**AC servo motor with timing pulley: product brief**

**Who needs it**
- Builders of belt-driven machine axes. They want a motor that arrives with its pulley, bolts to a standard face and suits our drives.
- Heavy belt loads need a medium-inertia rotor for steady control.

**Performance**
- 6.5 N m at stall, 19.8 N m peak; 1.4 kW at 3000 rpm; 5000 rpm top speed
- Rotor inertia at least 0.00075 kg m² without pulley
- Belt pull 700 N; axial shaft load 275 N either way

**Fits and interfaces**
- IEC flange FF115: four 10 mm holes on a 115 mm circle, 95 j6 pilot
- Shaft end 19 × 40 mm with 6 mm key
- Pulley for a 30 mm wide HTD 8M belt, 24 teeth, its middle 38 ± 1 mm in front of the mounting face
- Drive: 230 V class, 11.5 A rms continuous, 65 A crest for moments, 24 V input for a winding-overheat signal
- Feedback: 5 V sine/cosine, 1024 cycles a turn, absolute within one turn
- Separate M23 connectors for power and feedback; the fitter can turn each cable exit through 180°

**Size and mass**
- At most 225 mm behind the mounting face and 65 mm in front
- Body within 110 mm square; 155 mm high over the connectors, whose exits may overhang sideways
- At most 8 kg with pulley

**Environment**
- 40 °C air, bolted to a metal machine plate about 300 mm square; no fan
- IP50; it must be possible to add a shaft seal later without changing other parts
- No holding brake

**Business**
- 4,000 a year
- Middle price class: cost matters, after reliability
- We machine, wind, assemble, paint and test. Suppliers cover castings, forgings, extrusions, pressings, sheet metal, mouldings, powder metal, circuit boards, plating and standard parts.

## Design

## What the belt and the drive ask

- **Power:** 1.4 kW at 3000 rpm (314 rad/s) is 4.5 N m, so 6.5 N m at stall sizes the winding.
- **Belt:** the pitch diameter is 24 × 8 / π = 61.1 mm, so peak torque pulls 19.8 / 0.0306 = 648 N. At 700 N total tension, the slack strand keeps (700 − 648) / 2 = 26 N.
- **Bearings:** the belt runs 37.7 mm in front of the mounting face, 56.2 mm from the front bearing's middle. The bearings stand 132.6 mm apart. The rear one takes 700 × 56.2 / 132.6 = 297 N and the front one 997 N.

## Torque and inertia inside a 98.4 mm square

A 55.6 mm rotor with 76.2 mm of magnet has a volume of 1.85 × 10⁻⁴ m³. Stall torque then needs an air-gap shear of 6.5 / (2 × 1.85 × 10⁻⁴) = 17.6 kPa, near the top of the 7 to 21 kPa usual for enclosed rare-earth motors; the heating test must confirm it. No gearing is needed.

| Choice | Taken | Alternative | Why it loses |
|---|---|---|---|
| Inertia | 80 × 11 mm steel wheel beside the magnets | Longer rotor | About 40 mm more magnet, core and copper, half as much again |
| Stator | Twelve separate teeth, wound singly | One-piece core | Slots open only 2.9 mm at the bore: no room for a needle laying 1.35 mm wire in layers |
| Housing | Extruded body, cast ends | One deep casting | 1° of draft over 150 mm adds 2.6 mm to a 4.2 mm wall |
| Bearings | Front fixed, rear sliding on a spring | Both fixed | An 80 K rise moves the seats 132.6 × 11 × 10⁻⁶ × 80 = 0.12 mm apart |
| Encoder | Held by a thin flexure | Bolted rigidly | Shaft run-out would load the encoder's own bearings |
| Pulley | Taper bush | Plain bore and set screw | Play on the key at each reversal |

## Winding and heat

Each tooth has 22 turns of 1.25 mm wire, with four coils in series per phase, in star. Continuous current density is 11.5 / 1.23 = 9.4 A/mm². That is high without a fan, so epoxy fills the slots and the body is shrunk on the core. Copper loss is estimated at 135 W.

The core is 90.1 mm in a 90 mm bore. At 100 K above room temperature the aluminium has grown 90 × 11 × 10⁻⁶ × 100 = 0.1 mm more than the steel, and the grip is nearly gone. Six ribs in the body then hold the potting against turning. At peak torque that puts 19.8 / 0.0435 / (6 × 1.5 × 9.1) = 5.6 MPa on the resin, whose hot strength is still to be checked.

A ring-shaped board joins all 24 coil ends. Three thermal switches in series, one on each phase, lie on the end turns.

## A rotor with little cogging

Eight poles against twelve teeth cog every 15°. Three magnet rows, each turned 5° from the last, cancel the main component. One hub design does this through the choice of three keyways.

At 5000 rpm one row of magnets pulls its wrap with 0.070 × 0.026 × 524² / 2π = 80 N. Over 0.3 × 25.4 mm that is 10 MPa, little for aramid. The air gap over the wrap is 0.5 mm. Both end spigots are 89.98 mm in the 90 mm bores to keep the rotor central.

The wheel gives 0.00036 of the rotor's roughly 0.00087 kg m².

## Shaft and bearings under belt pull

The highest bending stress is at the 20 mm neck in front of the front bearing: 700 × 45.2 = 31.6 N m, or 40 MPa. Peak torque adds 13 MPa of shear. Both doubled for the sharp corner make √(80² + 3 × 26²) = 92 MPa, well within C45's fatigue strength of about 250 MPa. At peak torque the 6 mm key bears 2084 / (2.5 × 17.8) = 47 MPa in the bush.

The front bearing is a 6205, rated about 14 kN. Under belt pull alone it lasts (14 / 0.997)³ = 2,770 million turns, or 15,000 h at 3000 rpm. Full axial load and spring preload together cut that to about 8,700 h. A keeper holds its outer ring and a circlip its inner one. The rear bearing is a 6203.

## How each piece is made at 4,000 a year

| Piece | Material | Process and what it asks |
|---|---|---|
| Body | 6063-T6 | Extruded: ribs and bolt channels run full length; bored and tapped |
| Front shield, rear cap, cover | A380 | Die-cast with draft; fits on shield and cap machined from 0.5 mm stock |
| Laminations | M400-50A | Stamped, interlocked in the die |
| Insulators | PPS-GF40 | Injection-moulded, 0.5° draft |
| Connection board | FR4 | Etched in heavy copper, drilled and routed |
| Shaft | C45 | Turned, milled, ground; run-out grooves at shoulders |
| Inertia wheel | C45 | Turned; rim and bore in one holding |
| Rotor hubs | Sintered steel | Pressed with ribs and keyways, then bored |
| Balance ring | Brass C360 | Turned; does not short the magnets |
| Bearing keeper | S235 | Laser-cut, tapped, zinc-plated |
| Encoder flexure | 301 spring steel | Laser-cut cross, six bends |

Bought: magnets and their aramid wrap, bearings with circlip and wave washer, thermal switches, encoder, M23 receptacles, pulley and bush, keys, seals, screws, potting, wire, slot liners, lead sleeves, earth lug and washer, and the headers with their plugs.

## Leads that survive a turned connector

Each receptacle is wired on the bench. Its plugs pass down through a nylon-lined hole. The phase and switch leads run in loose bows round the encoder, so they give when the elbow turns. Two plugs reach through the cap into the potted stator, and a third enters the encoder. Earth has its own screw on bare metal.

## Building and servicing it

1. Insulate and wind the teeth, slide them into a ring, and shrink the body on. Add switches and board, then pot.
2. Build the rotor: wheel, hubs, ring, magnets, wrap. Add keeper, bearings and circlip, then the front shield. The wheel hides the keeper, so its screws enter from the front.
3. Guide rotor and shield into the stator from the front; fit the rear cap with its spring.
4. Fit encoder, receptacles, plugs and cover, then key and pulley.

The encoder is reached by removing the rear cover. Its stub has no key, so the commutation offset must be measured again after a change. The pulley comes off by jacking its bush. 

## Check against the brief

| Target | Verdict |
|---|---|
| 6.5 N m stall, 19.8 N m peak, 1.4 kW | Open until the inner plugs are uprated and the resin's hot strength is checked; then to be tested in 40 °C air on the 300 mm plate, with the temperatures of winding, encoder, plugs and contacts |
| 5000 rpm on 230 V | To be tested; about 173 V between lines estimated |
| Inertia ≥ 0.00075 kg m² | Met: about 0.00087 |
| 700 N belt, 275 N axial | Met by calculation: 92 MPa in the shaft, 8,700 h in the front bearing |
| FF115, 19 × 40 shaft end, M23 | Met: four 10 mm holes on 115 mm, 95 j6 pilot, 6 mm key, two M23 receptacles |
| Belt, 38 ± 1 mm | Met: 37.7 mm, 24 teeth, 32 mm between flanges |
| Drive and feedback signals | Met: 1024 cycles, absolute in one turn; switches for the 24 V input |
| Cable exits, 180° | Met: 180° each |
| 225 mm behind, 65 mm in front | Met: 200.7 mm to the cover, 219 mm with a connector turned to the rear; 57.5 mm in front |
| 110 mm square, 155 mm high | Met: 98.4 and 140.1 mm |
| 8 kg | Met: about 7.0 kg |
| IP50 | To be tested |
| Later shaft seal | Met: 52 mm seat and 20 mm land for a 7 mm seal |
| No fan, no brake | Met |
| Middle price class | Not costed; prices at 4,000 a year must be gathered before release |

Trade-offs I accept, and what stays open:
- Peak current is 65 / √2 = 46 A rms, through power contacts rated 30 A and inner plugs rated 16 A. Peaks must stay short, or the plugs overheat inside the closed cap. The drive's settings therefore limit the length of each peak and set the pause after it. Both times are still to be found before release, by a heating test on plugs and contacts, with the shaft held where one phase carries the full 65 A; this may cost some long accelerations. Held at 6.5 N m, one phase can carry 11.5 × √2 = 16.3 A without pause. That is over the inner plugs' 16 A, so they and their headers need a higher rating.
- The slack strand's 26 N leaves little margin for a badly tensioned belt, which could jump teeth. This isn't settled: if the belt maker asks for more, the buyer must allow a higher pull or a lower peak.
- Connector screws can be driven only two at a time, with the elbow swivelled square to their diagonal.
- Without the optional seal, the motor is not for wet places.

design.py (build123d, millimetres) builds the pieces and their assembly, and ends with product, the parts list, where each made piece names the folder of its shop programs. Its other words: bodies: what moves as one, the first standing still; joins: how the copies of a body hold; joints: a tree, each at 0 in the pose drawn; holds_by: the pair that keeps a setting, or hand, or load; flexible: thin and springy; stops: copies that meet at the end of a range; cables: drawn only; order: each copy with the way it comes from, and how far; show: about six seconds of the product at work; stands: false if it is held, hung or bolted down; mounted: what a wall, door or bench holds; hosted: borne by the machine named in part_of; part_of: the larger machine; in_place: wound, tied or threaded where it sits; yearly: how many are made in a year; spec: the ratings, loads, sizes and flows of such a product; drives: what moves each axis; tools: tool points with their payload. Part 1 of 3:

FILE: design.py
"""Medium-inertia AC servo motor: 115 mm bolt circle, three magnet stacks, 6.5 N m, with a timing pulley."""

import functools
import math

from build123d import *


# Round pieces have z along the shaft, toward the rear, and y toward the connectors. A name that ends in _AT is
# a distance behind the mounting face.

# ---- Frame
SQUARE = 98.4
HALF = SQUARE / 2
LENGTH = 200.7
FLANGE_T = 10.16
FLANGE_CORNER = 5
BOLT_CIRCLE, BOLT_HOLE = 115, 10  # IEC 60072 flange FF115
PILOT_D, PILOT_H = 95, 2.8  # IEC 60072 pilot, j6
CAP_AT = 160.5
STOCK = 0.5  # on the machined faces of the die castings
LEAD_IN = 0.5
CLEAR_M3, CLEAR_M4 = 3.4, 4.5

# ---- Body
BODY_L = CAP_AT - FLANGE_T
TUBE_R = 50.6
RIB_IN, RIB_OUT = 21.6, 30.8  # the side ribs, from the middle; top and bottom are flat out to RIB_OUT
CHANNEL_R, DECK_R, RIB_R = 4, 2, 0.8
BORE_D = 90  # stator and both spigots
LAND_D = 88.4  # as extruded; the stator stops on it
SPLINES, SPLINE_R, SPLINE_ANGLE = 6, 1.5, 15  # ribs on that land clock the stator, and key its potting when the hot body loosens its grip
RELIEF_DEEP, RELIEF_W = 0.25, 1.5  # undercuts at the shoulders of press seats
TIE_NEAR, TIE_FAR = 26.8, 45.2  # screws in the ribs; their heads stand clear of the cast walls of shield and cap
TIE_THREAD, TIE_DRILL = 14, 17
FRONT_TIES = [(sx * a, sy * b) for a, b in ((TIE_NEAR, TIE_FAR), (TIE_FAR, TIE_NEAR)) for sx in (1, -1) for sy in (1, -1)]
REAR_TIES = [(TIE_FAR, TIE_NEAR), (-TIE_FAR, TIE_NEAR), (TIE_NEAR, -TIE_FAR), (-TIE_NEAR, -TIE_FAR)]

# ---- Spigots of both end shields
SPIGOT_D, SPIGOT_IN, SPIGOT_L = BORE_D - 0.02, 83, 6  # a transition fit, drawn in by the case screws: it centres the rotor in the stator
CORD = 1.5
SEAL_GROOVE_D, SEAL_GROOVE_W, SEAL_LAND = 87.7, 2, 2

# ---- Front shield
NOTCH_IN, NOTCH_OUT, NOTCH_DEEP = 16.2, 32.3, 6
NOTCH_FLOOR, NOTCH_KNEE = 46.2, (27, 40.6)
RECESS_D, RECESS_FLOOR = 89, 7
OIL_SEAL_D, OIL_SEAL_W = 52, 7  # seat of the optional 20 x 52 x 7 shaft seal
FRONT_HUB_D, FRONT_SHOULDER_D = 59, 45
FRONT_BEARING = (25, 52, 15, 33.6)  # 6205: bore, outside, width, inner ring
FRONT_BEARING_AT = 11
KEEPER_AT = FRONT_BEARING_AT + FRONT_BEARING[2]
KEEPER_NIP = 0.2  # the outer ring stands proud of the hub, so that the keeper clamps even the narrowest bearing
KEEPER_CIRCLE, KEEPER_SCREWS, KEEPER_SEAT, KEEPER_SEAL_T = 67, 4, 6, 1
KEEPER_T, KEEPER_D, KEEPER_EAR, KEEPER_R = 4.76, 62, 13, 3
BOSS_D, RIB_T, ROOT_R = 8.5, 3, 0.8
RIB_PAD_D, RIB_PAD_CIRCLE, RIB_PAD_AT = 7, 62, -1.5  # round pads where the ribs of the recess meet the hub

# ---- Rear cap: right halves of its outlines as (x, y, corner radius)
CAP_L, CAP_WEB = 34.8, 4
COVER_T, COVER_CROWN_D, COVER_H = 2, 66, LENGTH - CAP_AT - CAP_L
CAP_FLANGE = [(37.9, 50.2, 0.5), (37.9, 30.8, 3), (HALF, RIB_OUT, 1), (HALF, -RIB_OUT, 1), (40.1, -RIB_OUT, 4), (RIB_OUT, -40.1, 4), (RIB_OUT, -HALF, 2)]
CAP_FRONT = [(37.6, 50, 0.5), (37.6, 29.2, 1.5), (43.6, 22.2, 1.5), (48.7, 22.2, 2), (49, 14, 0), (49, -14, 0), (48.7, -30.5, 2), (36.4, -30.5, 1.5), (22.2, -43.6, 1.5), (22.2, -49, 2)]
CAP_REAR = [(37, 49.4, 0.5), (37, 28.9, 1.5), (43.2, 21.6, 1.5), (47.8, 21.6, 2), (48.4, 15, 0), (48.4, -15, 0), (47.8, -26, 3), (40.4, -26, 1.5), (21.6, -43.3, 1.5), (21.6, -48.4, 2)]
RUN_OUT_FRONT = [(45.4, 21.3, 0), (52, 21.3, 0), (52, 10.8, 0), (49.3, 10.8, 0)]  # the body's side grooves end in ramps on the cap's flange
RUN_OUT_REAR = [(49.4, 20.9, 0), (51.5, 20.9, 0), (51.5, 11.2, 0), (49.4, 11.2, 0)]
CAP_ROOM = [(26.6, 44.2, 3), (26.6, 33.6, 6), (43.8, 14.5, 6), (43.8, -12, 4), (37.2, -18, 6), (37.2, -23, 4), (14.6, -43.8, 6)]
COVER = [(36.5, 48.4, 3), (36.5, 28.7, 1.5), (43, 21.1, 1.5), (47.5, 21.1, 2), (47.5, -25.5, 3), (40.2, -25.5, 1.5), (21.1, -43.1, 1.5), (21.1, -47.9, 2)]
LIP_PLAY, LIP_T, LIP_TOP, LIP_BOTTOM = 0.6, 2.6, 2.5, 11  # locates the cover and keeps it flat on its O-ring; deepest far from the screws
COVER_SCREWS = [(sx * x, y) for x, y in ((32.7, 37.5), (43.2, -21.5)) for sx in (1, -1)]
COVER_THREAD, COVER_DRILL, COVER_LEAD_D, COVER_LEAD_DEEP = 8, 10.5, 3, 8.5  # the holes' leads are cored
BOSS_CORES = [(32.6, 35.6, 4.8, 14, 2.6), (43.3, -23.3, 5.6, 21, 2.1)]  # hollows in the front of their bosses: x, y, diameter, depth, draft
COVER_GROOVE_OUT, COVER_GROOVE_W, COVER_GROOVE_DEEP = 2.1, 2.1, 1.1  # its middle lies outside the room
REAR_BEARING = (17, 40, 12, 24.4)  # 6203
REAR_SEAT_D = REAR_BEARING[1] + 0.02  # the outer ring slides
REAR_HUB_D, REAR_HUB_L, REAR_RELIEF_D, SHAFT_HOLE = 48, 16, 31, 20
WAVE_OD, WAVE_ID, WAVE_T, WAVE_HIGH, WAVE_BITE = 39.6, 33.2, 0.5, 1.9, 0.1  # 3.4 high when free; drawn a little into both seats
REAR_SEAT_FLOOR = -1.5
REAR_BEARING_AT = CAP_AT + REAR_SEAT_FLOOR - WAVE_HIGH - REAR_BEARING[2]
WINDOW_D = 12.2  # the stator's two plugs pass the web here
LINING_HEAD, SLEEVE_L = 1.2, 6.5  # of the nylon linings of the leads' holes
EARTH_X, EARTH_Y, EARTH_TOP, EARTH_THREAD, EARTH_DRILL = -4, 33.5, 12, 7, 9.2
LUG_W, LUG_T, LUG_END, LUG_TUBE, LUG_BARREL, LOCK_T = 8, 1.6, 14, 4.2, 7, 0.9  # the earth lug and its lock washer
POST_X, POST_D, POST_TOP, POST_THREAD, POST_DRILL = 33, 8, 13.5, 7, 9  # carry the encoder's flexure
PLUG_Z, PLUG_X, PLUG_HOLE, PLUG_HOLE_DEEP = 17.5, 22, 15, 19  # the connectors' swivel axes
PLUG_SCREW_SQUARE, PLUG_THREAD, PLUG_DRILL, PLUG_CORE_D, SLIDE_GAP = 22.6, 7, 7.8, 2.65, 3
PLUG_RIB_W, PLUG_RIB_Y, PLUG_RIB_TOP = 6.8, 38.9, 31.4  # ribs inside keep the inner screw holes blind

# ---- Stator: 12 segments, 22 turns of 1.25 wire on each, four coils in series a phase, in star
# Hot, it gives 6.5 N m at 11.5 A rms for about 135 W of copper loss, and 173 V between lines at 5000 rpm.
TEETH, FIRST_TOOTH = 12, 225
TOOTH_STEP = 360 / TEETH
LAYERS, LAYER_T = 152, 0.5
STACK_L = LAYERS * LAYER_T
STACK_AT = 58
STATOR_D, STATOR_BORE = BORE_D + 0.1, 56.6  # the body is shrunk on at 200 C
TOOTH_W, SHOE_W, SHOE_Y, SHOE_NECK, YOKE_Y, SLOT_R = 7, 11.8, 29.5, 2, 40.3, 0.25
TONGUE_Y, TONGUE_NECK, TONGUE_H, TONGUE_FLARE, TONGUE_PLAY = 43.3, 1.2, 1.2, 15, 0.02  # a dovetail, so the closed ring holds together
DIMPLE_D, DIMPLE_H, DIMPLES = 2, 0.25, [(0, 32.5), (0, 37.5)]  # interlock the laminations in the die
PEG_W, PEG_L, PEGS = 1.5, 3, [(2.8, 42.5), (-2.8, 42.5)]  # square pegs locate the insulators on the stack
PAPER_T, PAPER_OVER = 0.25, 2.5  # each slot liner is one piece, and laps both insulators
SADDLE_H, SADDLE_R, CHEEK_H, CHEEK_WALL, MOULD_DRAFT = 3.7, 1.2, 9.5, 1.1, 0.5
CHEEK_IN_W, CHEEK_OUT_W = 14.6, 19.6
FOOT_W, FOOT_T, FOOT_D, SPLINE_PLAY = 9, 1.4, 87.4, 0.15
COIL_CORE_W, COIL_IN_Y, COIL_OUT_Y = TOOTH_W + 2 * PAPER_T, SHOE_Y + PAPER_T, YOKE_Y - PAPER_T
COIL_IN_BUILD, COIL_OUT_BUILD = 3.7, 5.6  # takes layers of 7, 7, 7 and 2 wires, 1.35 over their enamel
WIRE_D, TAIL_X, TAIL_Y = 1.25, 7, 35.5
SWITCH_SIZE, SWITCH_TEETH = (6, 9, 3.6), (6, 7, 8)  # one on a coil of each phase
SWITCH_Y, SWITCH_PIN_D, SWITCH_PINS = (COIL_IN_Y + COIL_OUT_Y) / 2, 0.6, [(1.5, 0), (-1.5, 0)]

# ---- Connection board on the rear winding ends, with its two sockets
LINK_Z, LINK_T, LINK_D, LINK_BORE = 14, 2, 87, 58  # its underside, behind the stack
LINK_PEG_D, LINK_POST_W, LEAD_OUT, PIN_PLAY = 2, 2.4, 1, 0.25
LEAD_END, LINK_TOP = LINK_Z + LINK_T + LEAD_OUT, STACK_L + LINK_Z + LINK_T
POTTING_FRONT, POTTING_REAR, POTTING_BORE = 10.5, LEAD_END + 1.5, STATOR_BORE + 0.6
HEADER_Y, HEADER_H, HEADER_FLOOR, HEADER_WALL, HEADER_PIN_D, PIN_CIRCLE = 34.2, 9.5, 3, 0.8, 1.25, 5.5
MOTOR_TOOTH, MOTOR_HEADER_D = 0, 11
MOTOR_PINS = [(PIN_CIRCLE / 2 * math.sin(math.radians(a)), PIN_CIRCLE / 2 * math.cos(math.radians(a))) for a in (120, 0, 240)]  # U, V, W
SENSOR_TOOTH, SENSOR_HEADER_D, SENSOR_PINS = 9, 8.5, SWITCH_PINS
GRIP_L, LATCH_W, LATCH_BARB, CRIMP_D = 15, 2.4, 0.4, 2  # of their plugs

# ---- Rotor: 8 poles in three rows
POLES, ROWS, ROW_L, ROW_SKEW = 8, 3, 25.4, 5
ROTOR_AT = STACK_AT + (STACK_L - ROWS * ROW_L) / 2
HUB_D, MAGNET_T, MAGNET_EDGE, MAGNET_ARC, BAND_T = 49, 3, 1.2, 42, 0.3
POLE_RIB_W, POLE_RIB_H = 1.1, 0.6  # space the magnets, which are magnetised only after wrapping
HUB_KEY_W, HUB_KEY_L, HUB_KEYWAY_DEEP, HUB_KEYWAY_HUB = 4, 70, 2.5, 1.8  # DIN 6885 depths; the key only clocks the hubs
HUB_KEY_AT = ROTOR_AT + ROWS * ROW_L / 2
HUB_KEYWAYS = [(row - 1) * (3 * 360 / POLES - ROW_SKEW) for row in range(ROWS)]  # each row takes another of the hub's keyways, which gives the skew
SEAT_D, SEAT_PRESS = 28, 0.04  # wheel, hubs and ring are slid on hot
HUB_BORE = SEAT_D + 0.015  # a lighter fit, as sintered steel bears less
WHEEL_D, WHEEL_T, WHEEL_AT, WHEEL_HUB_D, WHEEL_ROOT_R = 80, 11, 33.5, 40, 2  # raises the inertia to 0.0009 kg m2
RING_D, RING_T = 54, 5
RING_AT = ROTOR_AT + ROWS * ROW_L

# ---- Shaft
END_D, END_L = 19, 40  # IEC 60072 shaft end, k6
END_TAP, END_THREAD, END_DRILL, END_CENTRE_D = 6, 16, 20, 8  # tapped centre hole
KEY_W, KEY_L, KEYWAY_DEEP, KEYWAY_HUB = 6, 25, 3.5, 2.8  # DIN 6885
KEY_PRESS = 0.03  # P9: the keys are pressed in
KEYWAY_W, HUB_KEYWAY_W = KEY_W - KEY_PRESS, HUB_KEY_W - KEY_PRESS
LAND_SEAL_D = 20  # under the optional shaft seal
JOURNAL_AT, JOURNAL_PRESS = 7.5, 0.01
CLIP_T, CLIP_GROOVE_D, CLIP_GROOVE_W = 1.2, 23.9, 1.3  # DIN 471
COLLAR_D, NECK_D = 32, 22
NECK_AT = RING_AT + RING_T + 1
SHAFT_END_AT = REAR_BEARING_AT + REAR_BEARING[2] + 2
STUB_D, STUB_L, STUB_HOLE, STUB_THREAD, STUB_DRILL = 7, 6, 7, 18, 20.5  # the encoder's stub shaft and its central screw
KEY_ANGLE = -135

# ---- Pulley: a stock HTD 24-8M-30, for taper-lock bush 1108
PULLEY_TEETH, PULLEY_D, PULLEY_W, PULLEY_AT = 24, 59.75, 38, -56.7
GROOVE_R, GROOVE_DEEP, GROOVE_FLARE, TIP_R = 2.75, 3.6, 11, 0.9  # ISO 13050 groove H8M
GUIDE_D, GUIDE_T, GUIDE_SEAT_D, HUB_PROUD = 70, 3, 50, 0.8  # the flanges that guide the belt
GUIDE_BEVEL, GUIDE_BEVEL_D = 0.6, 60
BUSH_D, BUSH_L, BUSH_TAPER, BUSH_GRIP = 38, 22.3, 4, 0.04  # taper-lock bush 1108
BUSH_SMALL_D = BUSH_D - 2 * BUSH_L * math.tan(math.radians(BUSH_TAPER))
BUSH_AT = PULLEY_AT + PULLEY_W - BUSH_L - 0.5
PULLEY_MOUTH_D = 45
GRUB_CIRCLE, GRUB_D, GRUB_PITCH, GRUB_L, GRUB_KEY = 37, 6.35, 1.27, 12.7, 3.2  # the bush's own screws, 1/4 BSW x 1/2
GRUB_CLEAR, GRUB_SEAT = 6.6, GRUB_L + 1

# ---- Encoder
ENCODER_D, ENCODER_BASE, ENCODER_H, ENCODER_WALL = 48, 11, 19, 1.5
ENCODER_AT = CAP_AT + 8.9
ENCODER_SCREW_SEAT, ENCODER_JOURNAL, DISC_Z, BOARD_T = 13.6, 10, 9, 1.2
SOCKET_SIZE, SOCKET_Y = (13, 5, 6), -13
ENCODER_PAD_D, ENCODER_PAD_Y, ENCODER_PAD_Z, ENCODER_THREAD = 6.5, 25.2, 5.6, 7  # two pads on its sides take the flexure's screws
FLEXURE_T, FLEXURE_W, FLEXURE_R, FLEXURE_Z = 0.46, 18, 1.9, 6
FLEXURE_RING_D, FLEXURE_HOLE, FLEXURE_LEG_X, FLEXURE_TIP_X, FLEXURE_SLOT = 46, 24, 25.8, 38, 1
FLEXURE_EYE = ENCODER_AT + ENCODER_PAD_Z - CAP_AT - FLEXURE_Z
FLEXURE_LEG_H = FLEXURE_EYE + 4

# ---- Connectors: M23 right-angle swivel receptacles; z is up from the cap, the nose points to -x
BASE_W, BASE_T, BASE_H, BASE_TOWER_D = 28, 4, 12, 25.6
SWIVEL_D, SWIVEL_BORE, SWIVEL_SEAL_Z = 19, 14, 7.5
STOP_R, STOP_Z, STOP_ARC, STOP_PLAY = 11.6, 9.4, 20, 0.1  # the lug that ends the swivel's half turn, above both seals
NOSE_Z, ELBOW_TOP, ELBOW_D, ELBOW_ROOF_W, ROOF_FOOT, RISER_D = 27.2, 41.7, 26, 10.6, 56, 25
ELBOW_FRONT, ELBOW_BACK, ELBOW_SCREW_X, ROOF_FALL = -22, 15.3, 11.3, 2.4
GRIP_GROOVES = ((52, 23), (43, 25), (34, 25), (21, 22), (-32, 9))  # angle above the barrel's middle, length
ARROW_X, ARROW_L, LID_SCREW_SUNK = -19.5, 3.4, 0.4  # the arrow shows how a quick-lock plug goes on
LID_D, LID_Z, LID_X = 28.6, 16, 7
NOSE_D, NOSE_BORE, NOSE_TIP, NOSE_COLLAR_D, NOSE_SOCKET_D = 23, 20.6, -41, 25, 22  # M23 x 1
NOSE_SEAL_X, INSERT_BACK = -26.6, -16
POWER_PINS = [(5.6 * math.cos(math.radians(a)), 5.6 * math.sin(math.radians(a))) for a in (60, 120, 180, 0)]  # U, V, W, earth
SPARE_PINS = [(6.2 * math.cos(math.radians(a)), 6.2 * math.sin(math.radians(a))) for a in (225, 255, 285, 315)] + [(0, 0)]
SIGNAL_PINS = [(r * math.cos(k * math.tau / n), r * math.sin(k * math.tau / n)) for r, n in ((7, 11), (3.6, 5), (0, 1)) for k in range(n)]
POWER_SWIVEL = -70


# ---------------------------------------------------------------- Sketches that several pieces use


def half_section(*points):
    """A profile of (diameter, z) points, to revolve about z."""
    with BuildSketch(Plane.XZ) as profile:
        Polygon(*[(d / 2, z) for d, z in points], align=None)
    return profile.sketch.faces()[0]


def outline(corners, z=0, mirrored=True):
    """A face through (x, y, radius) corners, which are its right half if mirrored."""
    if mirrored:
        corners = [*corners, *[(-x, y, r) for x, y, r in reversed(corners)]]
    with BuildSketch() as flat:
        Polygon(*[(x, y) for x, y, _ in reversed(corners)], align=None)
        for x, y, r in corners:
            if r:
                fillet(flat.vertices().sort_by_distance((x, y, 0))[0], r)
    face = flat.sketch.faces()[0]
    return (face if face.normal_at().Z > 0 else -face).moved(Location((0, 0, z)))


def grown(face, amount, z):
    """The face with its outline moved outward, at height z."""
    wire = face.outer_wire().offset_2d(amount)
    return Face(wire).moved(Location((0, 0, z - face.center().Z)))


def slope(degrees, run):
    return run * math.tan(math.radians(degrees))


def drill_point(d):
    return d / 2 / math.tan(math.radians(59))


def tapped_hole(d, pitch, thread, drill):
    """A blind tapped hole from z = 0 downward: thread at its major diameter, then the tap drill and its point."""
    core = d - pitch
    with BuildPart() as hole:
        revolve(half_section((0, 0), (d, 0), (d, -thread), (core, -thread), (core, -drill), (0, -drill - drill_point(core))), Axis.Z)
    return hole.part


def floor_edges(builder, z, outside, inside=0):
    """The edges at height z between two diameters, where walls, ribs and bosses stand on a floor."""
    return [e for e in builder.edges() if all(abs(p.Z - z) < 0.01 and inside - 2 < 2 * math.hypot(p.X, p.Y) < outside + 2 for p in (e @ 0, e @ 0.5, e @ 1))]


def spigot(way, z):
    """The turned outside of a spigot that starts at z and points along way, as (diameter, z) from its root to its tip."""
    steps = [(SPIGOT_D, 0), (SPIGOT_D, SEAL_LAND), (SEAL_GROOVE_D, SEAL_LAND), (SEAL_GROOVE_D, SEAL_LAND + SEAL_GROOVE_W), (SPIGOT_D, SEAL_LAND + SEAL_GROOVE_W),
             (SPIGOT_D, SPIGOT_L - LEAD_IN), (SPIGOT_D - 2 * LEAD_IN, SPIGOT_L)]
    return [(d, z + way * s) for d, s in steps]


# ---------------------------------------------------------------- Case


@functools.cache
def body_section():
    """The extruded profile: a flattened tube with flat top and bottom, four side ribs and four bolt channels."""
    with BuildSketch() as section:
        Circle(TUBE_R)
        Rectangle(SQUARE, SQUARE, mode=Mode.INTERSECT)
        Rectangle(2 * RIB_OUT, SQUARE)
        with Locations((0, (RIB_IN + RIB_OUT) / 2), (0, -(RIB_IN + RIB_OUT) / 2)):
            Rectangle(SQUARE, RIB_OUT - RIB_IN)
        root = math.sqrt(TUBE_R**2 - RIB_OUT**2)
        groove = math.sqrt(TUBE_R**2 - RIB_IN**2)
        for radius, places in ((CHANNEL_R, [(RIB_OUT, root), (root, RIB_OUT)]), (DECK_R, [(RIB_OUT, HALF)]), (RIB_R, [(HALF, RIB_OUT), (HALF, RIB_IN), (groove, RIB_IN)])):
            fillet([v for v in section.vertices() if any(math.dist((abs(v.X), abs(v.Y)), p) < 0.01 for p in places)], radius)
    return section.sketch.faces()[0]


@functools.cache
def body_hollow():
    with BuildSketch() as hollow:
        Circle(LAND_D / 2)
        with PolarLocations(LAND_D / 2, SPLINES, SPLINE_ANGLE):
            Circle(SPLINE_R, mode=Mode.SUBTRACT)
        fillet([v for v in hollow.vertices() if abs(math.hypot(v.X, v.Y) - LAND_D / 2) < 0.01], RIB_R)
    return hollow.sketch.faces()[0]


def stator_seat():
    """The rear bore as (diameter, z), from its mouth to its shoulder."""
    stack, relief = STACK_AT - FLANGE_T, BORE_D + 2 * RELIEF_DEEP
    return [(BORE_D + 2 * LEAD_IN, BODY_L), (BORE_D, BODY_L - 2 * LEAD_IN), (BORE_D, stack + RELIEF_W + 1), (relief, stack + RELIEF_W), (relief, stack), (0, stack)]


def spigot_seat():
    return [(BORE_D + 2 * LEAD_IN, 0), (BORE_D, 2 * LEAD_IN), (BORE_D, SPIGOT_L + 1), (0, SPIGOT_L + 1)]


def make_body():
    with BuildPart() as body:
        extrude(body_section(), BODY_L, dir=(0, 0, 1))
        extrude(body_hollow(), BODY_L, dir=(0, 0, 1), mode=Mode.SUBTRACT)
        for end, seat in ((0, spigot_seat()), (BODY_L, stator_seat())):
            revolve(half_section((0, end), *seat), Axis.Z, mode=Mode.SUBTRACT)
        hole = tapped_hole(4, 0.7, TIE_THREAD, TIE_DRILL)
        with Locations(*[Location((x, y, 0), (180, 0, 0)) for x, y in FRONT_TIES], *[(x, y, BODY_L) for x, y in REAR_TIES]):
            add(hole, mode=Mode.SUBTRACT)
    return body.part


@functools.cache
def front_shield_casting():
    """As it leaves the die, which parts at the back of the flange."""
    parting, nose, hub_end, spigot_end = FLANGE_T + STOCK, -PILOT_H - STOCK, KEEPER_AT + STOCK, FLANGE_T + SPIGOT_L + STOCK
    pilot, seat, wall = PILOT_D + 2 * STOCK, OIL_SEAL_D - 2 * STOCK, FRONT_SHOULDER_D - 2 * STOCK
    notch = [(NOTCH_IN, HALF + 4, 0), (NOTCH_OUT, HALF + 4, 0), (NOTCH_OUT, NOTCH_KNEE[1], 3), (*NOTCH_KNEE, 4), (NOTCH_IN, NOTCH_FLOOR, 1.5)]
    with BuildPart() as pocket:
        extrude(outline(notch, NOTCH_DEEP, mirrored=False), NOTCH_DEEP + 2 * STOCK, dir=(0, 0, -1), taper=-2)
        fillet(pocket.faces().sort_by(Axis.Z)[-1].edges(), STOCK)
        mirror(about=Plane.YZ)
    with BuildPart() as casting:
        with BuildSketch(Plane.XY.offset(parting)):
            RectangleRounded(SQUARE, SQUARE, FLANGE_CORNER)
        extrude(amount=-parting - STOCK, taper=1.5)
        with PolarLocations(0, 4):
            add(pocket.part, mode=Mode.SUBTRACT)
        revolve(half_section((0, nose), (pilot - 0.3, nose), (pilot, -STOCK), (0, -STOCK)), Axis.Z)  # pilot
        revolve(half_section((SPIGOT_IN - 0.8, parting), (SPIGOT_D + 1.4, parting), (SPIGOT_D + 0.8, spigot_end), (SPIGOT_IN, spigot_end)), Axis.Z)
        revolve(half_section((0, parting), (FRONT_HUB_D + 1, parting), (FRONT_HUB_D, hub_end), (0, hub_end)), Axis.Z)  # bearing hub
        revolve(half_section((FRONT_HUB_D - 1, nose), (RECESS_D + 1, nose), (RECESS_D, RECESS_FLOOR), (FRONT_HUB_D, RECESS_FLOOR)), Axis.Z, mode=Mode.SUBTRACT)  # recess
        with BuildSketch(Plane.XY.offset(RECESS_FLOOR)):  # ribs in the recess
            with PolarLocations((FRONT_HUB_D + RECESS_D) / 4, KEEPER_SCREWS, 45):
                Rectangle((RECESS_D - FRONT_HUB_D) / 2 + 3, RIB_T)
        extrude(amount=-RECESS_FLOOR, taper=3)
        with BuildSketch(Plane.XY.offset(RECESS_FLOOR)):
            with PolarLocations(RIB_PAD_CIRCLE / 2, KEEPER_SCREWS, 45):
                Circle(RIB_PAD_D / 2)
        extrude(amount=RIB_PAD_AT - RECESS_FLOOR, taper=3)
        with BuildSketch(Plane.XY.offset(RECESS_FLOOR)):  # seats of the keeper's screws
            with PolarLocations(KEEPER_CIRCLE / 2, KEEPER_SCREWS):
                Circle(BOSS_D / 2)
        extrude(amount=KEEPER_SEAT - RECESS_FLOOR, taper=5)
        with BuildSketch(Plane.XY.offset(parting)):  # and their bosses on the hub
            with PolarLocations(KEEPER_CIRCLE / 2 - 2, KEEPER_SCREWS):
                SlotCenterToCenter(4, BOSS_D)
        extrude(amount=hub_end - parting, taper=1.5)
        fillet(floor_edges(casting, RECESS_FLOOR, RECESS_D) + floor_edges(casting, parting, SPIGOT_D), ROOT_R)
        revolve(half_section((0, nose), (seat + 0.4, nose), (seat - 0.6, OIL_SEAL_W - STOCK), (wall + 0.2, OIL_SEAL_W - STOCK), (wall - 0.2, parting),
                             (wall, FRONT_BEARING_AT + STOCK), (seat - 0.8, FRONT_BEARING_AT + STOCK), (seat + 0.4, hub_end), (0, hub_end)), Axis.Z, mode=Mode.SUBTRACT)  # cored bores
        fillet(floor_edges(casting, OIL_SEAL_W - STOCK, seat, seat) + floor_edges(casting, FRONT_BEARING_AT + STOCK, seat, seat), STOCK)
        with BuildPart(mode=Mode.PRIVATE) as pin:  # cores a hole for a keeper screw, from both halves
            revolve(half_section((0, KEEPER_SEAT), (CLEAR_M4 - 1.1, KEEPER_SEAT), (CLEAR_M4 - 1.7, parting), (CLEAR_M4 - STOCK, hub_end), (0, hub_end)), Axis.Z)
        with PolarLocations(KEEPER_CIRCLE / 2, KEEPER_SCREWS):
            add(pin.part, mode=Mode.SUBTRACT)
        with BuildSketch(Plane.XY.offset(parting)):
            with PolarLocations(BOLT_CIRCLE / 2, 4, 45):
                Circle(BOLT_HOLE / 2 - 2 * STOCK)
        extrude(amount=-parting - STOCK, taper=-3, mode=Mode.SUBTRACT)
    return casting.part


def make_front_shield():
    far, bearing, hub_end = 2 * SQUARE, FRONT_BEARING[1], KEEPER_AT - KEEPER_NIP
    with BuildPart() as shield:
        add(front_shield_casting())
        revolve(half_section((far, 0), (PILOT_D, 0), (PILOT_D, LEAD_IN - PILOT_H), (PILOT_D - 2 * LEAD_IN, -PILOT_H), (OIL_SEAL_D + 2 * LEAD_IN, -PILOT_H),
                             (OIL_SEAL_D, 2 * LEAD_IN - PILOT_H), (OIL_SEAL_D, OIL_SEAL_W), (FRONT_SHOULDER_D, OIL_SEAL_W), (FRONT_SHOULDER_D, FRONT_BEARING_AT),
                             (bearing, FRONT_BEARING_AT), (bearing, hub_end - LEAD_IN), (bearing + 2 * LEAD_IN, hub_end), (SPIGOT_IN - 1, hub_end),
                             (SPIGOT_IN - 1, FLANGE_T + SPIGOT_L), *reversed(spigot(1, FLANGE_T)), (far, FLANGE_T), (far, 2 * KEEPER_AT), (0, 2 * KEEPER_AT),
                             (0, -FLANGE_T), (far, -FLANGE_T)), Axis.Z, mode=Mode.SUBTRACT)  # turned faces
        with PolarLocations(BOLT_CIRCLE / 2, 4, 45):
            Hole(BOLT_HOLE / 2)
        with Locations(*FRONT_TIES):
            Hole(CLEAR_M4 / 2)
        with PolarLocations(KEEPER_CIRCLE / 2, KEEPER_SCREWS):
            Hole(CLEAR_M4 / 2)
    return shield.part


def plug_screw_places():
    """(x, z) on the cap's top."""
    return [(sx * PLUG_X + dx * PLUG_SCREW_SQUARE / 2, PLUG_Z + dz * PLUG_SCREW_SQUARE / 2) for sx in (-1, 1) for dx in (1, -1) for dz in (1, -1)]


def platform_cores():
    """The pins of the die's slide, which core the ways for the leads and the screw holes."""
    with BuildPart() as pins:
        for places, d, deep, draft in (([(PLUG_X, PLUG_Z), (-PLUG_X, PLUG_Z)], PLUG_HOLE - STOCK, PLUG_HOLE_DEEP - STOCK, 2.2),
                                       (plug_screw_places(), PLUG_CORE_D, PLUG_THREAD - STOCK, 0.5)):
            with BuildSketch(Plane.XZ.offset(-HALF - SLIDE_GAP)):
                with Locations(*places):
                    Circle(d / 2)
            extrude(amount=SLIDE_GAP + deep, taper=draft)
    return pins.part


def groove_run_outs():
    """The four lugs of the die's front half that form the ramps."""
    with BuildPart() as lugs:
        loft([outline(RUN_OUT_FRONT, -STOCK, mirrored=False), outline(RUN_OUT_REAR, CAP_WEB, mirrored=False)], ruled=True)
        mirror(about=Plane.YZ)
        mirror(about=Plane.XZ)
    return lugs.part


def tooth_place(k):
    """Teeth count anticlockwise, seen from the rear."""
    return Rot(0, 0, FIRST_TOOTH + k * TOOTH_STEP)


def header_place(k, z=0):
    return tooth_place(k) * Pos(0, HEADER_Y, z)


@functools.cache
def rear_cap_casting():
    """As it leaves the die, which parts at the front of the flange."""
    parting, end, hub_end, spigot_end = -STOCK, CAP_L + STOCK, -REAR_HUB_L - STOCK, -SPIGOT_L - STOCK
    seat = REAR_SEAT_D - 2 * STOCK
    with BuildPart() as casting:
        extrude(outline(CAP_FLANGE, parting), CAP_WEB - parting, taper=2)
        loft([outline(CAP_FRONT, parting), outline(CAP_REAR, end)], ruled=True)
        extrude(outline(CAP_ROOM, end), end - CAP_WEB, dir=(0, 0, -1), taper=1.8, mode=Mode.SUBTRACT)  # encoder room
        with BuildSketch(Plane.XY.offset(CAP_WEB)):  # posts for the flexure, tied to the wall
            with Locations((POST_X + POST_D / 2 + 2, 0), (-POST_X - POST_D / 2 - 2, 0)):
                SlotCenterToCenter(POST_D - 2, RIB_T + 1)
        extrude(amount=POST_TOP - CAP_WEB - 2, taper=3)
        with BuildSketch(Plane.XY.offset(CAP_WEB)):
            with Locations((POST_X, 0), (-POST_X, 0)):
                Circle(POST_D / 2 + 0.5)
        extrude(amount=POST_TOP + STOCK - CAP_WEB, taper=3)
        with BuildSketch(Plane.XY.offset(CAP_WEB)):  # ribs behind the connectors' inner screws
            with Locations(*[(side * (PLUG_X - PLUG_SCREW_SQUARE / 2), PLUG_RIB_Y) for side in (1, -1)]):
                RectangleRounded(PLUG_RIB_W, HALF - PLUG_RIB_Y - 1, PLUG_RIB_W / 3, align=(Align.CENTER, Align.MIN))
        extrude(amount=PLUG_RIB_TOP - CAP_WEB, taper=1)
        with BuildSketch(Plane.XY.offset(CAP_WEB)):  # earth boss
            with Locations((EARTH_X, EARTH_Y)):
                Circle(BOSS_D / 2 + 0.5)
        extrude(amount=EARTH_TOP + STOCK - CAP_WEB, taper=3)
        fillet(casting.faces().filter_by(Plane.XY).sort_by_distance((0, 0, CAP_WEB))[0].edges(), ROOT_R)
        revolve(half_section((SPIGOT_IN - 0.8, parting), (SPIGOT_D + 1.4, parting), (SPIGOT_D + 0.8, spigot_end), (SPIGOT_IN, spigot_end)), Axis.Z)
        revolve(half_section((0, parting), (REAR_HUB_D + 1, parting), (REAR_HUB_D, hub_end), (0, hub_end)), Axis.Z)  # bearing hub
        fillet(floor_edges(casting, parting, SPIGOT_D, REAR_HUB_D), ROOT_R)
        revolve(half_section((0, hub_end), (seat + 0.4, hub_end), (seat - 0.8, REAR_SEAT_FLOOR - STOCK), (REAR_RELIEF_D + 0.2, REAR_SEAT_FLOOR - STOCK),
                             (REAR_RELIEF_D, parting), (SHAFT_HOLE, parting), (SHAFT_HOLE + 0.8, CAP_WEB), (0, CAP_WEB)), Axis.Z, mode=Mode.SUBTRACT)  # cored seat
        fillet(floor_edges(casting, REAR_SEAT_FLOOR - STOCK, seat, seat) + floor_edges(casting, parting, REAR_RELIEF_D, REAR_RELIEF_D), STOCK)
        with BuildSketch(Plane.XY.offset(parting)):
            with Locations(header_place(MOTOR_TOOTH), header_place(SENSOR_TOOTH)):
                Circle(WINDOW_D / 2)
        extrude(amount=CAP_WEB + ROOT_R - parting, taper=-5, mode=Mode.SUBTRACT)
        add(groove_run_outs(), mode=Mode.SUBTRACT)
        for x, y, d, deep, draft in BOSS_CORES:
            with BuildSketch(Plane.XY.offset(parting - 1)):
                with Locations((x, y), (-x, y)):
                    Circle(d / 2)
            extrude(amount=deep + 1, taper=draft, mode=Mode.SUBTRACT)
        with BuildSketch(Plane.XY.offset(end)):
            with Locations(*COVER_SCREWS):
                Circle(COVER_LEAD_D / 2)
        extrude(amount=-COVER_LEAD_DEEP, taper=1.6, mode=Mode.SUBTRACT)
        add(platform_cores(), mode=Mode.SUBTRACT)
    return casting.part


def cover_seal_line(z):
    return grown(outline(CAP_ROOM), COVER_GROOVE_OUT, z).outer_wire()


def make_rear_cap():
    far = 2 * SQUARE
    with BuildPart() as cap:
        add(rear_cap_casting())
        revolve(half_section((far, 0), *spigot(-1, 0), (SPIGOT_IN - 1, -SPIGOT_L), (SPIGOT_IN - 1, -REAR_HUB_L), (REAR_SEAT_D + 2 * LEAD_IN, -REAR_HUB_L),
                             (REAR_SEAT_D, LEAD_IN - REAR_HUB_L), (REAR_SEAT_D, REAR_SEAT_FLOOR), (0, REAR_SEAT_FLOOR), (0, -CAP_L), (far, -CAP_L)), Axis.Z, mode=Mode.SUBTRACT)  # turned faces
        split(bisect_by=Plane.XY.offset(CAP_L), keep=Keep.BOTTOM)  # cover face
        split(bisect_by=Plane.XZ.offset(-HALF), keep=Keep.TOP)  # connector platform
        with Locations((POST_X, 0, POST_TOP), (-POST_X, 0, POST_TOP), (EARTH_X, EARTH_Y, EARTH_TOP)):  # spot faces
            Cylinder(BOSS_D / 2 + 1, 2 * STOCK, align=(Align.CENTER, Align.CENTER, Align.MIN), mode=Mode.SUBTRACT)
        room = outline(CAP_ROOM)
        groove = grown(room, COVER_GROOVE_OUT + COVER_GROOVE_W / 2, CAP_L) - grown(room, COVER_GROOVE_OUT - COVER_GROOVE_W / 2, CAP_L)
        extrude(groove, COVER_GROOVE_DEEP, dir=(0, 0, -1), mode=Mode.SUBTRACT)
        with Locations(*REAR_TIES):
            Cylinder(CLEAR_M4 / 2, 2 * CAP_WEB, mode=Mode.SUBTRACT)
        for hole, places in ((tapped_hole(4, 0.7, COVER_THREAD, COVER_DRILL), [(x, y, CAP_L) for x, y in COVER_SCREWS]),
                             (tapped_hole(3, 0.5, POST_THREAD, POST_DRILL), [(POST_X, 0, POST_TOP), (-POST_X, 0, POST_TOP)]),
                             (tapped_hole(4, 0.7, EARTH_THREAD, EARTH_DRILL), [(EARTH_X, EARTH_Y, EARTH_TOP)]),
                             (tapped_hole(3, 0.5, PLUG_THREAD, PLUG_DRILL), [Location((x, HALF, z), (-90, 0, 0)) for x, z in plug_screw_places()])):
            with Locations(*places):
                add(hole, mode=Mode.SUBTRACT)
        with Locations(*[Location((x, HALF, PLUG_Z), (-90, 0, 0)) for x in (PLUG_X, -PLUG_X)]):
            Hole(PLUG_HOLE / 2, PLUG_HOLE_DEEP)
    return cap.part


def make_cover():
    with BuildPart() as cover:
        extrude(outline(COVER), COVER_T, taper=4)
        with BuildSketch(Plane.XY.offset(COVER_T)):  # crown over the encoder
            Circle(COVER_CROWN_D / 2)
        extrude(amount=COVER_H - COVER_T, taper=40)
        with BuildSketch():
            Circle(COVER_CROWN_D / 2 - 1)
        extrude(amount=COVER_H - COVER_T, taper=40, mode=Mode.SUBTRACT)
        fillet([e for e in cover.edges().filter_by(GeomType.CIRCLE) if e.radius > COVER_CROWN_D / 3], 1.5)
        room, hollow = outline(CAP_ROOM), outline([(x, y, max(r, 4.5)) for x, y, r in CAP_ROOM])
        fall = (LIP_BOTTOM - LIP_TOP) / (CAP_ROOM[0][1] - CAP_ROOM[-1][1])
        with BuildPart():  # lip
            extrude(grown(room, -LIP_PLAY, 0), LIP_BOTTOM + 1, dir=(0, 0, -1), taper=2)
            extrude(grown(hollow, -LIP_PLAY - LIP_T, 0), LIP_BOTTOM + 1, dir=(0, 0, -1), taper=-2.9, mode=Mode.SUBTRACT)
            split(bisect_by=Plane((0, CAP_ROOM[0][1], -LIP_TOP), z_dir=(0, -fall, 1)), keep=Keep.TOP)
        rim, web = sorted([f for f in cover.faces().filter_by(Plane.XY) if abs(f.center().Z) < 0.01], key=lambda f: -f.bounding_box().size.X)
        fillet(rim.inner_wires()[0].edges() + web.outer_wire().edges(), LEAD_IN)
        with BuildSketch():
            with Locations(*COVER_SCREWS):
                Circle(CLEAR_M4 / 2)
        extrude(amount=COVER_T, taper=-5, mode=Mode.SUBTRACT)
    return cover.part


def make_cover_seal():
    """An O-ring, laid in the groove that runs round the encoder room."""
    line = cover_seal_line(0)
    with BuildPart() as seal:
        with BuildSketch(Plane(line @ 0, z_dir=line % 0)):
            Circle(CORD / 2)
        sweep(path=line)
    return seal.part


@functools.cache
def keeper_outline():
    with BuildSketch() as flat:
        Circle(KEEPER_D / 2)
        for angle in (0, 90):
            SlotCenterToCenter(KEEPER_CIRCLE, KEEPER_EAR, rotation=angle)
        fillet([v for v in flat.vertices() if abs(math.hypot(v.X, v.Y) - KEEPER_D / 2) < 0.01], KEEPER_R)
    return flat.sketch.faces()[0]


def make_bearing_keeper():
    with BuildPart() as keeper:
        extrude(keeper_outline(), KEEPER_T, dir=(0, 0, 1))
        Hole(FRONT_SHOULDER_D / 2)
        with PolarLocations(KEEPER_CIRCLE / 2, KEEPER_SCREWS):
            Hole(2)  # M4
    return keeper.part


# ---------------------------------------------------------------- Stator: a tooth lies on +y


@functools.cache
def slot_outline():
    """The winding slot on +y, between two teeth; it opens into the bore."""
    half = [(SHOE_W / 2, SHOE_Y - 2 * SHOE_NECK, 0), (SHOE_W / 2, SHOE_Y, SLOT_R), (TOOTH_W / 2, SHOE_Y, SLOT_R), (TOOTH_W / 2, YOKE_Y, SLOT_R)]
    turned = [(Rot(0, 0, -TOOTH_STEP / 2) * Pos(-x, y), r) for x, y, r in half]
    right = [(place.position.X, place.position.Y, r) for place, r in reversed(turned)]
    floor = (0, YOKE_Y / math.cos(math.radians(TOOTH_STEP / 2)), 0)
    return outline([floor, *right, *[(-x, y, r) for x, y, r in reversed(right)]], mirrored=False)


@functools.cache
def lamination_outline():
    """One tooth with its piece of the yoke: a dovetail on one side, its groove on the other."""
    wedge = slope(TOOTH_STEP / 2, STATOR_D)
    with BuildSketch() as flat:
        Circle(STATOR_D / 2)
        Polygon((0, 0), (wedge, STATOR_D), (-wedge, STATOR_D), align=None, mode=Mode.INTERSECT)
        Circle(STATOR_BORE / 2, mode=Mode.SUBTRACT)
        for side, joint, play in ((1, Mode.ADD, 0), (-1, Mode.SUBTRACT, TONGUE_PLAY)):
            edge, neck = Rot(0, 0, side * TOOTH_STEP / 2), TONGUE_NECK / 2 + play
            head, high = neck + slope(TONGUE_FLARE, TONGUE_H), TONGUE_H + play
            with Locations(edge):
                add(slot_outline(), mode=Mode.SUBTRACT)
                add(outline([(0, TONGUE_Y - neck, 0), (-high, TONGUE_Y - head, SLOT_R + play), (-high, TONGUE_Y + head, SLOT_R + play), (0, TONGUE_Y + neck, 0)], mirrored=False), mode=joint)
            fillet(flat.vertices().sort_by_distance((edge * Pos(0, TONGUE_Y)).position)[:2], SLOT_R + play)
    return flat.sketch.faces()[0]


def make_lamination():
    with BuildPart() as lamination:
        extrude(lamination_outline(), LAYER_T, dir=(0, 0, 1))
        with BuildSketch():
            with Locations(*PEGS):
                RectangleRounded(PEG_W, PEG_W, SLOT_R)
        extrude(amount=LAYER_T, mode=Mode.SUBTRACT)
        for z, mode in ((LAYER_T, Mode.ADD), (0, Mode.SUBTRACT)):  # half-sheared: a stud above, a pit below
            with BuildSketch(Plane.XY.offset(z)):
                with Locations(*DIMPLES):
                    Circle(DIMPLE_D / 2)
            extrude(amount=DIMPLE_H, mode=mode)
    return lamination.part


def end_cap():
    """What both insulators share: a hollow saddle over the tooth's end, two cheeks that keep the end turns, and a foot with two pegs. The stack ends at z = 0."""
    with BuildPart() as cap:
        with BuildSketch(Plane.XZ.offset(-YOKE_Y - CHEEK_WALL / 2)) as saddle:
            Trapezoid(TOOTH_W, SADDLE_H, 90 - 2 * MOULD_DRAFT, align=(Align.CENTER, Align.MIN))
            fillet(saddle.vertices().group_by(Axis.Y)[-1], SADDLE_R)
        extrude(amount=YOKE_Y - SHOE_Y + CHEEK_WALL)
        for y, width in ((SHOE_Y - CHEEK_WALL / 2, CHEEK_IN_W), (YOKE_Y + CHEEK_WALL / 2, CHEEK_OUT_W)):
            with BuildSketch():
                with Locations((0, y)):
                    Rectangle(width, CHEEK_WALL)
            extrude(amount=CHEEK_H, taper=MOULD_DRAFT)
        with BuildSketch():
            with Locations((0, (SHOE_Y + YOKE_Y) / 2)):
                RectangleRounded(TOOTH_W - 2 * FOOT_T, YOKE_Y - SHOE_Y - 1, 1)
        extrude(amount=SADDLE_H - FOOT_T, taper=2, mode=Mode.SUBTRACT)
        with BuildSketch():
            with Locations((0, YOKE_Y + CHEEK_WALL / 2)):
                Rectangle(FOOT_W, FOOT_W, align=(Align.CENTER, Align.MIN))
            Circle(FOOT_D / 2, mode=Mode.INTERSECT)
        extrude(amount=FOOT_T)
        with BuildSketch():
            with Locations(*PEGS):
                RectangleRounded(PEG_W - 0.04, PEG_W - 0.04, 2 * SLOT_R)
        extrude(amount=-PEG_L, taper=MOULD_DRAFT)
        chamfer(cap.edges().group_by(Axis.Z)[0], 0.3)
    return cap.part


def make_tooth_insulator():
    """At the front: its notch takes a rib of the body."""
    with BuildPart() as insulator:
        add(end_cap())
        with Locations((0, LAND_D / 2)):
            Hole(SPLINE_R + SPLINE_PLAY)
    return insulator.part


def make_lead_end_insulator():
    """At the rear: its post carries the connection board, and the peg on it clocks the board."""
    with BuildPart() as insulator:
        add(end_cap())
        with BuildSketch():
            with Locations((0, YOKE_Y + CHEEK_WALL / 2)):
                Rectangle(LINK_POST_W, (LINK_D + LINK_POST_W - CHEEK_WALL) / 2 - YOKE_Y, align=(Align.CENTER, Align.MIN))
        extrude(amount=LINK_Z, taper=MOULD_DRAFT)
        with Locations((0, LINK_D / 2, LINK_Z)):
            Cylinder(LINK_PEG_D / 2, LINK_T, align=(Align.CENTER, Align.CENTER, Align.MIN))
        chamfer(insulator.edges().sort_by(Axis.Z)[-1], 0.3)
    return insulator.part


def coil_side():
    """The section of a coil in the slot on +x."""
    x = COIL_CORE_W / 2
    return outline([(x, COIL_OUT_Y, 0), (x + COIL_OUT_BUILD, COIL_OUT_Y, 0), (x + COIL_IN_BUILD, COIL_IN_Y, 0), (x, COIL_IN_Y, 0)], mirrored=False)


def make_slot_liner():
    with BuildPart() as liner:
        extrude(grown(coil_side(), PAPER_T, 0) - coil_side(), STACK_L / 2 + PAPER_OVER, both=True)
    return liner.part


@functools.cache
def coil_envelope():
    """The room that a winding and its two ends take; the stack runs from z = 0 to STACK_L."""
    with BuildPart() as coil:
        for y, build in ((COIL_IN_Y, COIL_IN_BUILD), (COIL_OUT_Y, COIL_OUT_BUILD)):
            with BuildSketch(Plane.XZ.offset(-y)):
                with Locations((0, STACK_L / 2)):
                    RectangleRounded(COIL_CORE_W + 2 * build, STACK_L + 2 * (SADDLE_H + build), SADDLE_R + build)
        loft(ruled=True)
        with Locations((TAIL_X, TAIL_Y, STACK_L), (-TAIL_X, TAIL_Y, STACK_L)):
            Cylinder(WIRE_D / 2, LEAD_END, align=(Align.CENTER, Align.CENTER, Align.MIN))
    return coil.part


def make_coil():
    with BuildPart() as coil:
        add(coil_envelope())
        with BuildSketch(Plane.XZ):
            with Locations((0, STACK_L / 2)):
                RectangleRounded(COIL_CORE_W, STACK_L + 2 * SADDLE_H, SADDLE_R)
        extrude(amount=-YOKE_Y, mode=Mode.SUBTRACT)
    return coil.part


def switch_place(k):
    return tooth_place(k) * Pos(0, SWITCH_Y, STACK_L)


def make_thermal_switch():
    """Lies flat on the sloping end turn, with its leads bent up to the board; the stack ends at z = 0."""
    bed = SADDLE_H + (COIL_IN_BUILD + COIL_OUT_BUILD) / 2
    tilt = math.degrees(math.atan2(COIL_OUT_BUILD - COIL_IN_BUILD, COIL_OUT_Y - COIL_IN_Y))
    with BuildPart() as switch:
        with BuildSketch(Plane(Pos(0, 0, bed) * Rot(90 + tilt, 0, 0))):
            RectangleRounded(SWITCH_SIZE[0], SWITCH_SIZE[2], 1, align=(Align.CENTER, Align.MIN))
        extrude(amount=SWITCH_SIZE[1] / 2, both=True)
        with BuildSketch(Plane.XY.offset(LEAD_END)):
            with Locations(*SWITCH_PINS):
                Circle(SWITCH_PIN_D / 2)
        extrude(amount=bed + SWITCH_SIZE[2] / 2 - LEAD_END)
    return switch.part


def board_leads():
    """What is soldered into the connection board: (name, place, pins, their diameter)."""
    return [*[(f"coil {k + 1}", tooth_place(k) * Pos(0, TAIL_Y), [(TAIL_X, 0), (-TAIL_X, 0)], WIRE_D) for k in range(TEETH)],
            *[(f"switch {n}", tooth_place(k) * Pos(0, SWITCH_Y), SWITCH_PINS, SWITCH_PIN_D) for n, k in enumerate(SWITCH_TEETH, 1)],
            ("motor header", header_place(MOTOR_TOOTH), MOTOR_PINS, HEADER_PIN_D), ("sensor header", header_place(SENSOR_TOOTH), SENSOR_PINS, HEADER_PIN_D)]


@functools.cache
def board_outline():
    with BuildSketch() as flat:
        Circle(LINK_D / 2)
        Circle(LINK_BORE / 2, mode=Mode.SUBTRACT)
        with Locations(*[tooth_place(k) * Pos(0, LINK_D / 2) for k in range(TEETH)]):
            Circle((LINK_PEG_D + PIN_PLAY) / 2, mode=Mode.SUBTRACT)
    return flat.sketch.faces()[0]


def make_connection_board():
    """Joins the coils into three phases in star, and the thermal switches in series."""
    with BuildPart() as board:
        extrude(board_outline(), LINK_T, dir=(0, 0, 1))
        for _, place, pins, d in board_leads():
            with Locations(*[place * Pos(*pin) for pin in pins]):
                Hole((d + PIN_PLAY) / 2)
    return board.part


def header(d, pins):
    """A shrouded socket on the board; the window in its wall is the plug's keyway and catch."""
    with BuildPart() as socket:
        revolve(half_section((0, 0), (d, 0), (d, HEADER_H), (d - HEADER_WALL, HEADER_H), (d - 2 * HEADER_WALL, HEADER_H - LEAD_IN), (d - 2 * HEADER_WALL, HEADER_FLOOR),
                             (0, HEADER_FLOOR)), Axis.Z)
        with Locations(*pins):
            Hole(HEADER_PIN_D / 2)
        with Locations((0, -d / 2, HEADER_FLOOR + 0.5)):
            Box(LATCH_W + 0.4, 3 * HEADER_WALL, 2.1, align=(Align.CENTER, Align.CENTER, Align.MIN), mode=Mode.SUBTRACT)
    return socket.part

def header_plug(d, pins):
    """Reaches through the cap's web into its header; a barb on a sprung finger latches it. z = 0 is the board's top."""
    nose = d - 2 * HEADER_WALL - 0.1
    with BuildPart() as plug:
        revolve(half_section((0, HEADER_FLOOR), (nose - 2 * LEAD_IN, HEADER_FLOOR), (nose, HEADER_FLOOR + LEAD_IN), (nose, HEADER_H), (d - 0.6, HEADER_H),
                             (d - 0.6, HEADER_H + GRIP_L), (0, HEADER_H + GRIP_L)), Axis.Z)
        with BuildSketch(Plane.YZ):
            Polygon((0.3 - nose / 2, HEADER_FLOOR + LEAD_IN), (0.3 - nose / 2, HEADER_FLOOR + 2.5), (-LATCH_BARB - nose / 2, HEADER_FLOOR + 2.5), align=None)
        extrude(amount=LATCH_W / 2, both=True)
        with Locations(*pins):
            Hole(CRIMP_D / 2)
        with BuildSketch(Plane.XY.offset(HEADER_FLOOR)):  # frees the finger
            with Locations((0, HEADER_WALL - nose / 2)):
                Rectangle(d, LATCH_BARB + 0.2, align=(Align.CENTER, Align.MIN))
        extrude(amount=GRIP_L, mode=Mode.SUBTRACT)
    return plug.part


def make_header_pin():
    with BuildPart() as pin:
        with Locations((0, 0, -LINK_T - LEAD_OUT)):
            Cylinder(HEADER_PIN_D / 2, LEAD_OUT + LINK_T + HEADER_H - 1, align=(Align.CENTER, Align.CENTER, Align.MIN))
        chamfer(pin.edges().filter_by(GeomType.CIRCLE), HEADER_PIN_D / 5)
    return pin.part


def make_plug_contact():
    mouth, top = HEADER_FLOOR + LEAD_IN, HEADER_H + GRIP_L
    with BuildPart() as sleeve:
        revolve(half_section((HEADER_PIN_D + LEAD_IN, mouth), (CRIMP_D, mouth), (CRIMP_D, top), (0, top), (0, HEADER_H), (HEADER_PIN_D, HEADER_H), (HEADER_PIN_D, mouth + LEAD_IN)), Axis.Z)
    return sleeve.part


def pin_places(z=0):
    return [header_place(k, z) * Pos(*pin) for k, pins in ((MOTOR_TOOTH, MOTOR_PINS), (SENSOR_TOOTH, SENSOR_PINS)) for pin in pins]


def make_motor_header():
    return header(MOTOR_HEADER_D, MOTOR_PINS)


def make_motor_plug():
    return header_plug(MOTOR_HEADER_D, MOTOR_PINS)


def make_sensor_header():
    return header(SENSOR_HEADER_D, SENSOR_PINS)


def make_sensor_plug():
    return header_plug(SENSOR_HEADER_D, SENSOR_PINS)


def make_potting():
    """Epoxy, poured round a mandrel under vacuum: it fills the slots and the room between the body's ribs, and buries end turns, switches, board and joints."""
    liner = grown(coil_side(), PAPER_T, -PAPER_OVER)
    with BuildPart() as tooth:  # what one wound tooth takes of it
        with BuildSketch():
            with Locations((0, YOKE_Y)):
                Rectangle(SQUARE / 4, FLANGE_T, align=(Align.CENTER, Align.MIN))
            with Locations((0, SHOE_Y)):
                Rectangle(SHOE_W, SHOE_NECK * 2, align=(Align.CENTER, Align.MAX))
        extrude(amount=STACK_L)
        for y, width in ((SHOE_Y - CHEEK_WALL, CHEEK_IN_W), (COIL_OUT_Y, CHEEK_OUT_W)):
            with Locations((0, y, STACK_L / 2)):
                Box(width, CHEEK_WALL + PAPER_T, STACK_L + 2 * CHEEK_H, align=(Align.CENTER, Align.MIN, Align.CENTER))
        with Locations((0, YOKE_Y, STACK_L / 2)):
            Box(FOOT_W, FLANGE_T, STACK_L + 2 * FOOT_T, align=(Align.CENTER, Align.MIN, Align.CENTER))
        with Locations((0, YOKE_Y, STACK_L)):
            Box(LINK_POST_W, FLANGE_T, LINK_Z + LINK_T, align=(Align.CENTER, Align.MIN, Align.MIN))
        for side in (liner, liner.mirror(Plane.YZ)):
            extrude(side, STACK_L + 2 * PAPER_OVER, dir=(0, 0, 1))
        add(coil_envelope())
    with BuildPart() as potting:
        extrude(body_hollow().moved(Location((0, 0, -POTTING_FRONT))), POTTING_FRONT + STACK_L, dir=(0, 0, 1))
        with Locations((0, 0, STACK_L + POTTING_REAR / 2)):
            Cylinder(BORE_D / 2, POTTING_REAR)
        Hole(POTTING_BORE / 2)
        add([tooth_place(k) * tooth.part for k in range(TEETH)], mode=Mode.SUBTRACT)
        extrude(board_outline().moved(Location((0, 0, LINK_TOP))), LINK_T, dir=(0, 0, -1), mode=Mode.SUBTRACT)
        add([switch_place(k) * make_thermal_switch() for k in SWITCH_TEETH], mode=Mode.SUBTRACT)
        add([header_place(MOTOR_TOOTH, LINK_TOP) * make_motor_header(), header_place(SENSOR_TOOTH, LINK_TOP) * make_sensor_header()], mode=Mode.SUBTRACT)
        add([place * make_header_pin() for place in pin_places(LINK_TOP)], mode=Mode.SUBTRACT)
    return potting.part


# ---------------------------------------------------------------- Rotor


def shaft_steps():
    """(diameter, where it ends) from the drive end."""
    return [(END_D, 0), (LAND_SEAL_D, JOURNAL_AT), (FRONT_BEARING[0] + JOURNAL_PRESS, KEEPER_AT), (COLLAR_D, WHEEL_AT), (SEAT_D + SEAT_PRESS, NECK_AT),
            (NECK_D, REAR_BEARING_AT), (REAR_BEARING[0] + JOURNAL_PRESS, SHAFT_END_AT)]


def shaft_profile():
    """(diameter, z), with a lead-in chamfer on every step."""
    steps = shaft_steps()
    points = [(END_D - 2 * LEAD_IN, -END_L), (END_D, LEAD_IN - END_L)]
    for (d, z), (next_d, _) in zip(steps, steps[1:]):
        if next_d < d:
            points += [(d, z - LEAD_IN), (d - 2 * LEAD_IN, z), (next_d, z)]
        elif next_d - d > 2 * LEAD_IN:
            points += [(d, z), (next_d - 2 * LEAD_IN, z), (next_d, z + LEAD_IN)]
        else:
            points += [(d, z), (next_d, z + 3 * LEAD_IN)]  # a shallow cone, for the lip of the optional seal
    d, z = steps[-1]
    return points + [(d, z - LEAD_IN), (d - 2 * LEAD_IN, z)]


def shaft_grooves():
    """(floor diameter, from, to): the circlip's, and the grinding wheel's run-outs at three shoulders."""
    return [(CLIP_GROOVE_D, FRONT_BEARING_AT - CLIP_GROOVE_W, FRONT_BEARING_AT),
            *[(d - 2 * RELIEF_DEEP, z, z + RELIEF_W) for d, z in ((FRONT_BEARING[0], KEEPER_AT - RELIEF_W), (SEAT_D, WHEEL_AT), (REAR_BEARING[0], REAR_BEARING_AT))]]


def make_shaft():
    with BuildPart() as shaft:
        revolve(half_section((0, -END_L), *shaft_profile(), (0, SHAFT_END_AT)), Axis.Z)
        for d, z0, z1 in shaft_grooves():
            revolve(half_section((d, z0), (COLLAR_D, z0), (COLLAR_D, z1), (d, z1)), Axis.Z, mode=Mode.SUBTRACT)
        with BuildSketch(Plane.XZ.offset(KEYWAY_DEEP - END_D / 2)):  # keyway, open at the tip
            with Locations((0, -END_L)):
                SlotOverall(2 * KEY_L, KEYWAY_W, rotation=90)
        extrude(amount=-KEY_W, mode=Mode.SUBTRACT)
        with BuildSketch(Plane.XZ.offset(HUB_KEYWAY_DEEP - SEAT_D / 2)):  # the hubs' keyway, in line with it
            with Locations((0, HUB_KEY_AT)):
                SlotOverall(HUB_KEY_L, HUB_KEYWAY_W, rotation=90)
        extrude(amount=-HUB_KEY_W, mode=Mode.SUBTRACT)
        with Locations(Location((0, 0, -END_L), (180, 0, 0))):
            add(tapped_hole(END_TAP, 1, END_THREAD, END_DRILL), mode=Mode.SUBTRACT)
        revolve(half_section((0, -END_L), (END_CENTRE_D, -END_L), (0, END_CENTRE_D / 2 - END_L)), Axis.Z, mode=Mode.SUBTRACT)
        pilot, deep = STUB_D - 0.2, SHAFT_END_AT - STUB_HOLE
        revolve(half_section((0, SHAFT_END_AT), (STUB_D + 2 * LEAD_IN, SHAFT_END_AT), (STUB_D, SHAFT_END_AT - LEAD_IN), (STUB_D, deep), (pilot, deep), (pilot, deep - 1),
                             (0, deep - 1 - drill_point(pilot))), Axis.Z, mode=Mode.SUBTRACT)  # reamed for the encoder
        with Locations((0, 0, SHAFT_END_AT)):
            add(tapped_hole(4, 0.7, STUB_THREAD, STUB_DRILL), mode=Mode.SUBTRACT)
    return shaft.part


def seat_bore(length):
    """The bore of a piece that is pressed on the shaft, from its rear face to its front face."""
    return [(SEAT_D + 2 * LEAD_IN, length), (SEAT_D, length - LEAD_IN), (SEAT_D, LEAD_IN), (SEAT_D + 2 * LEAD_IN, 0)]
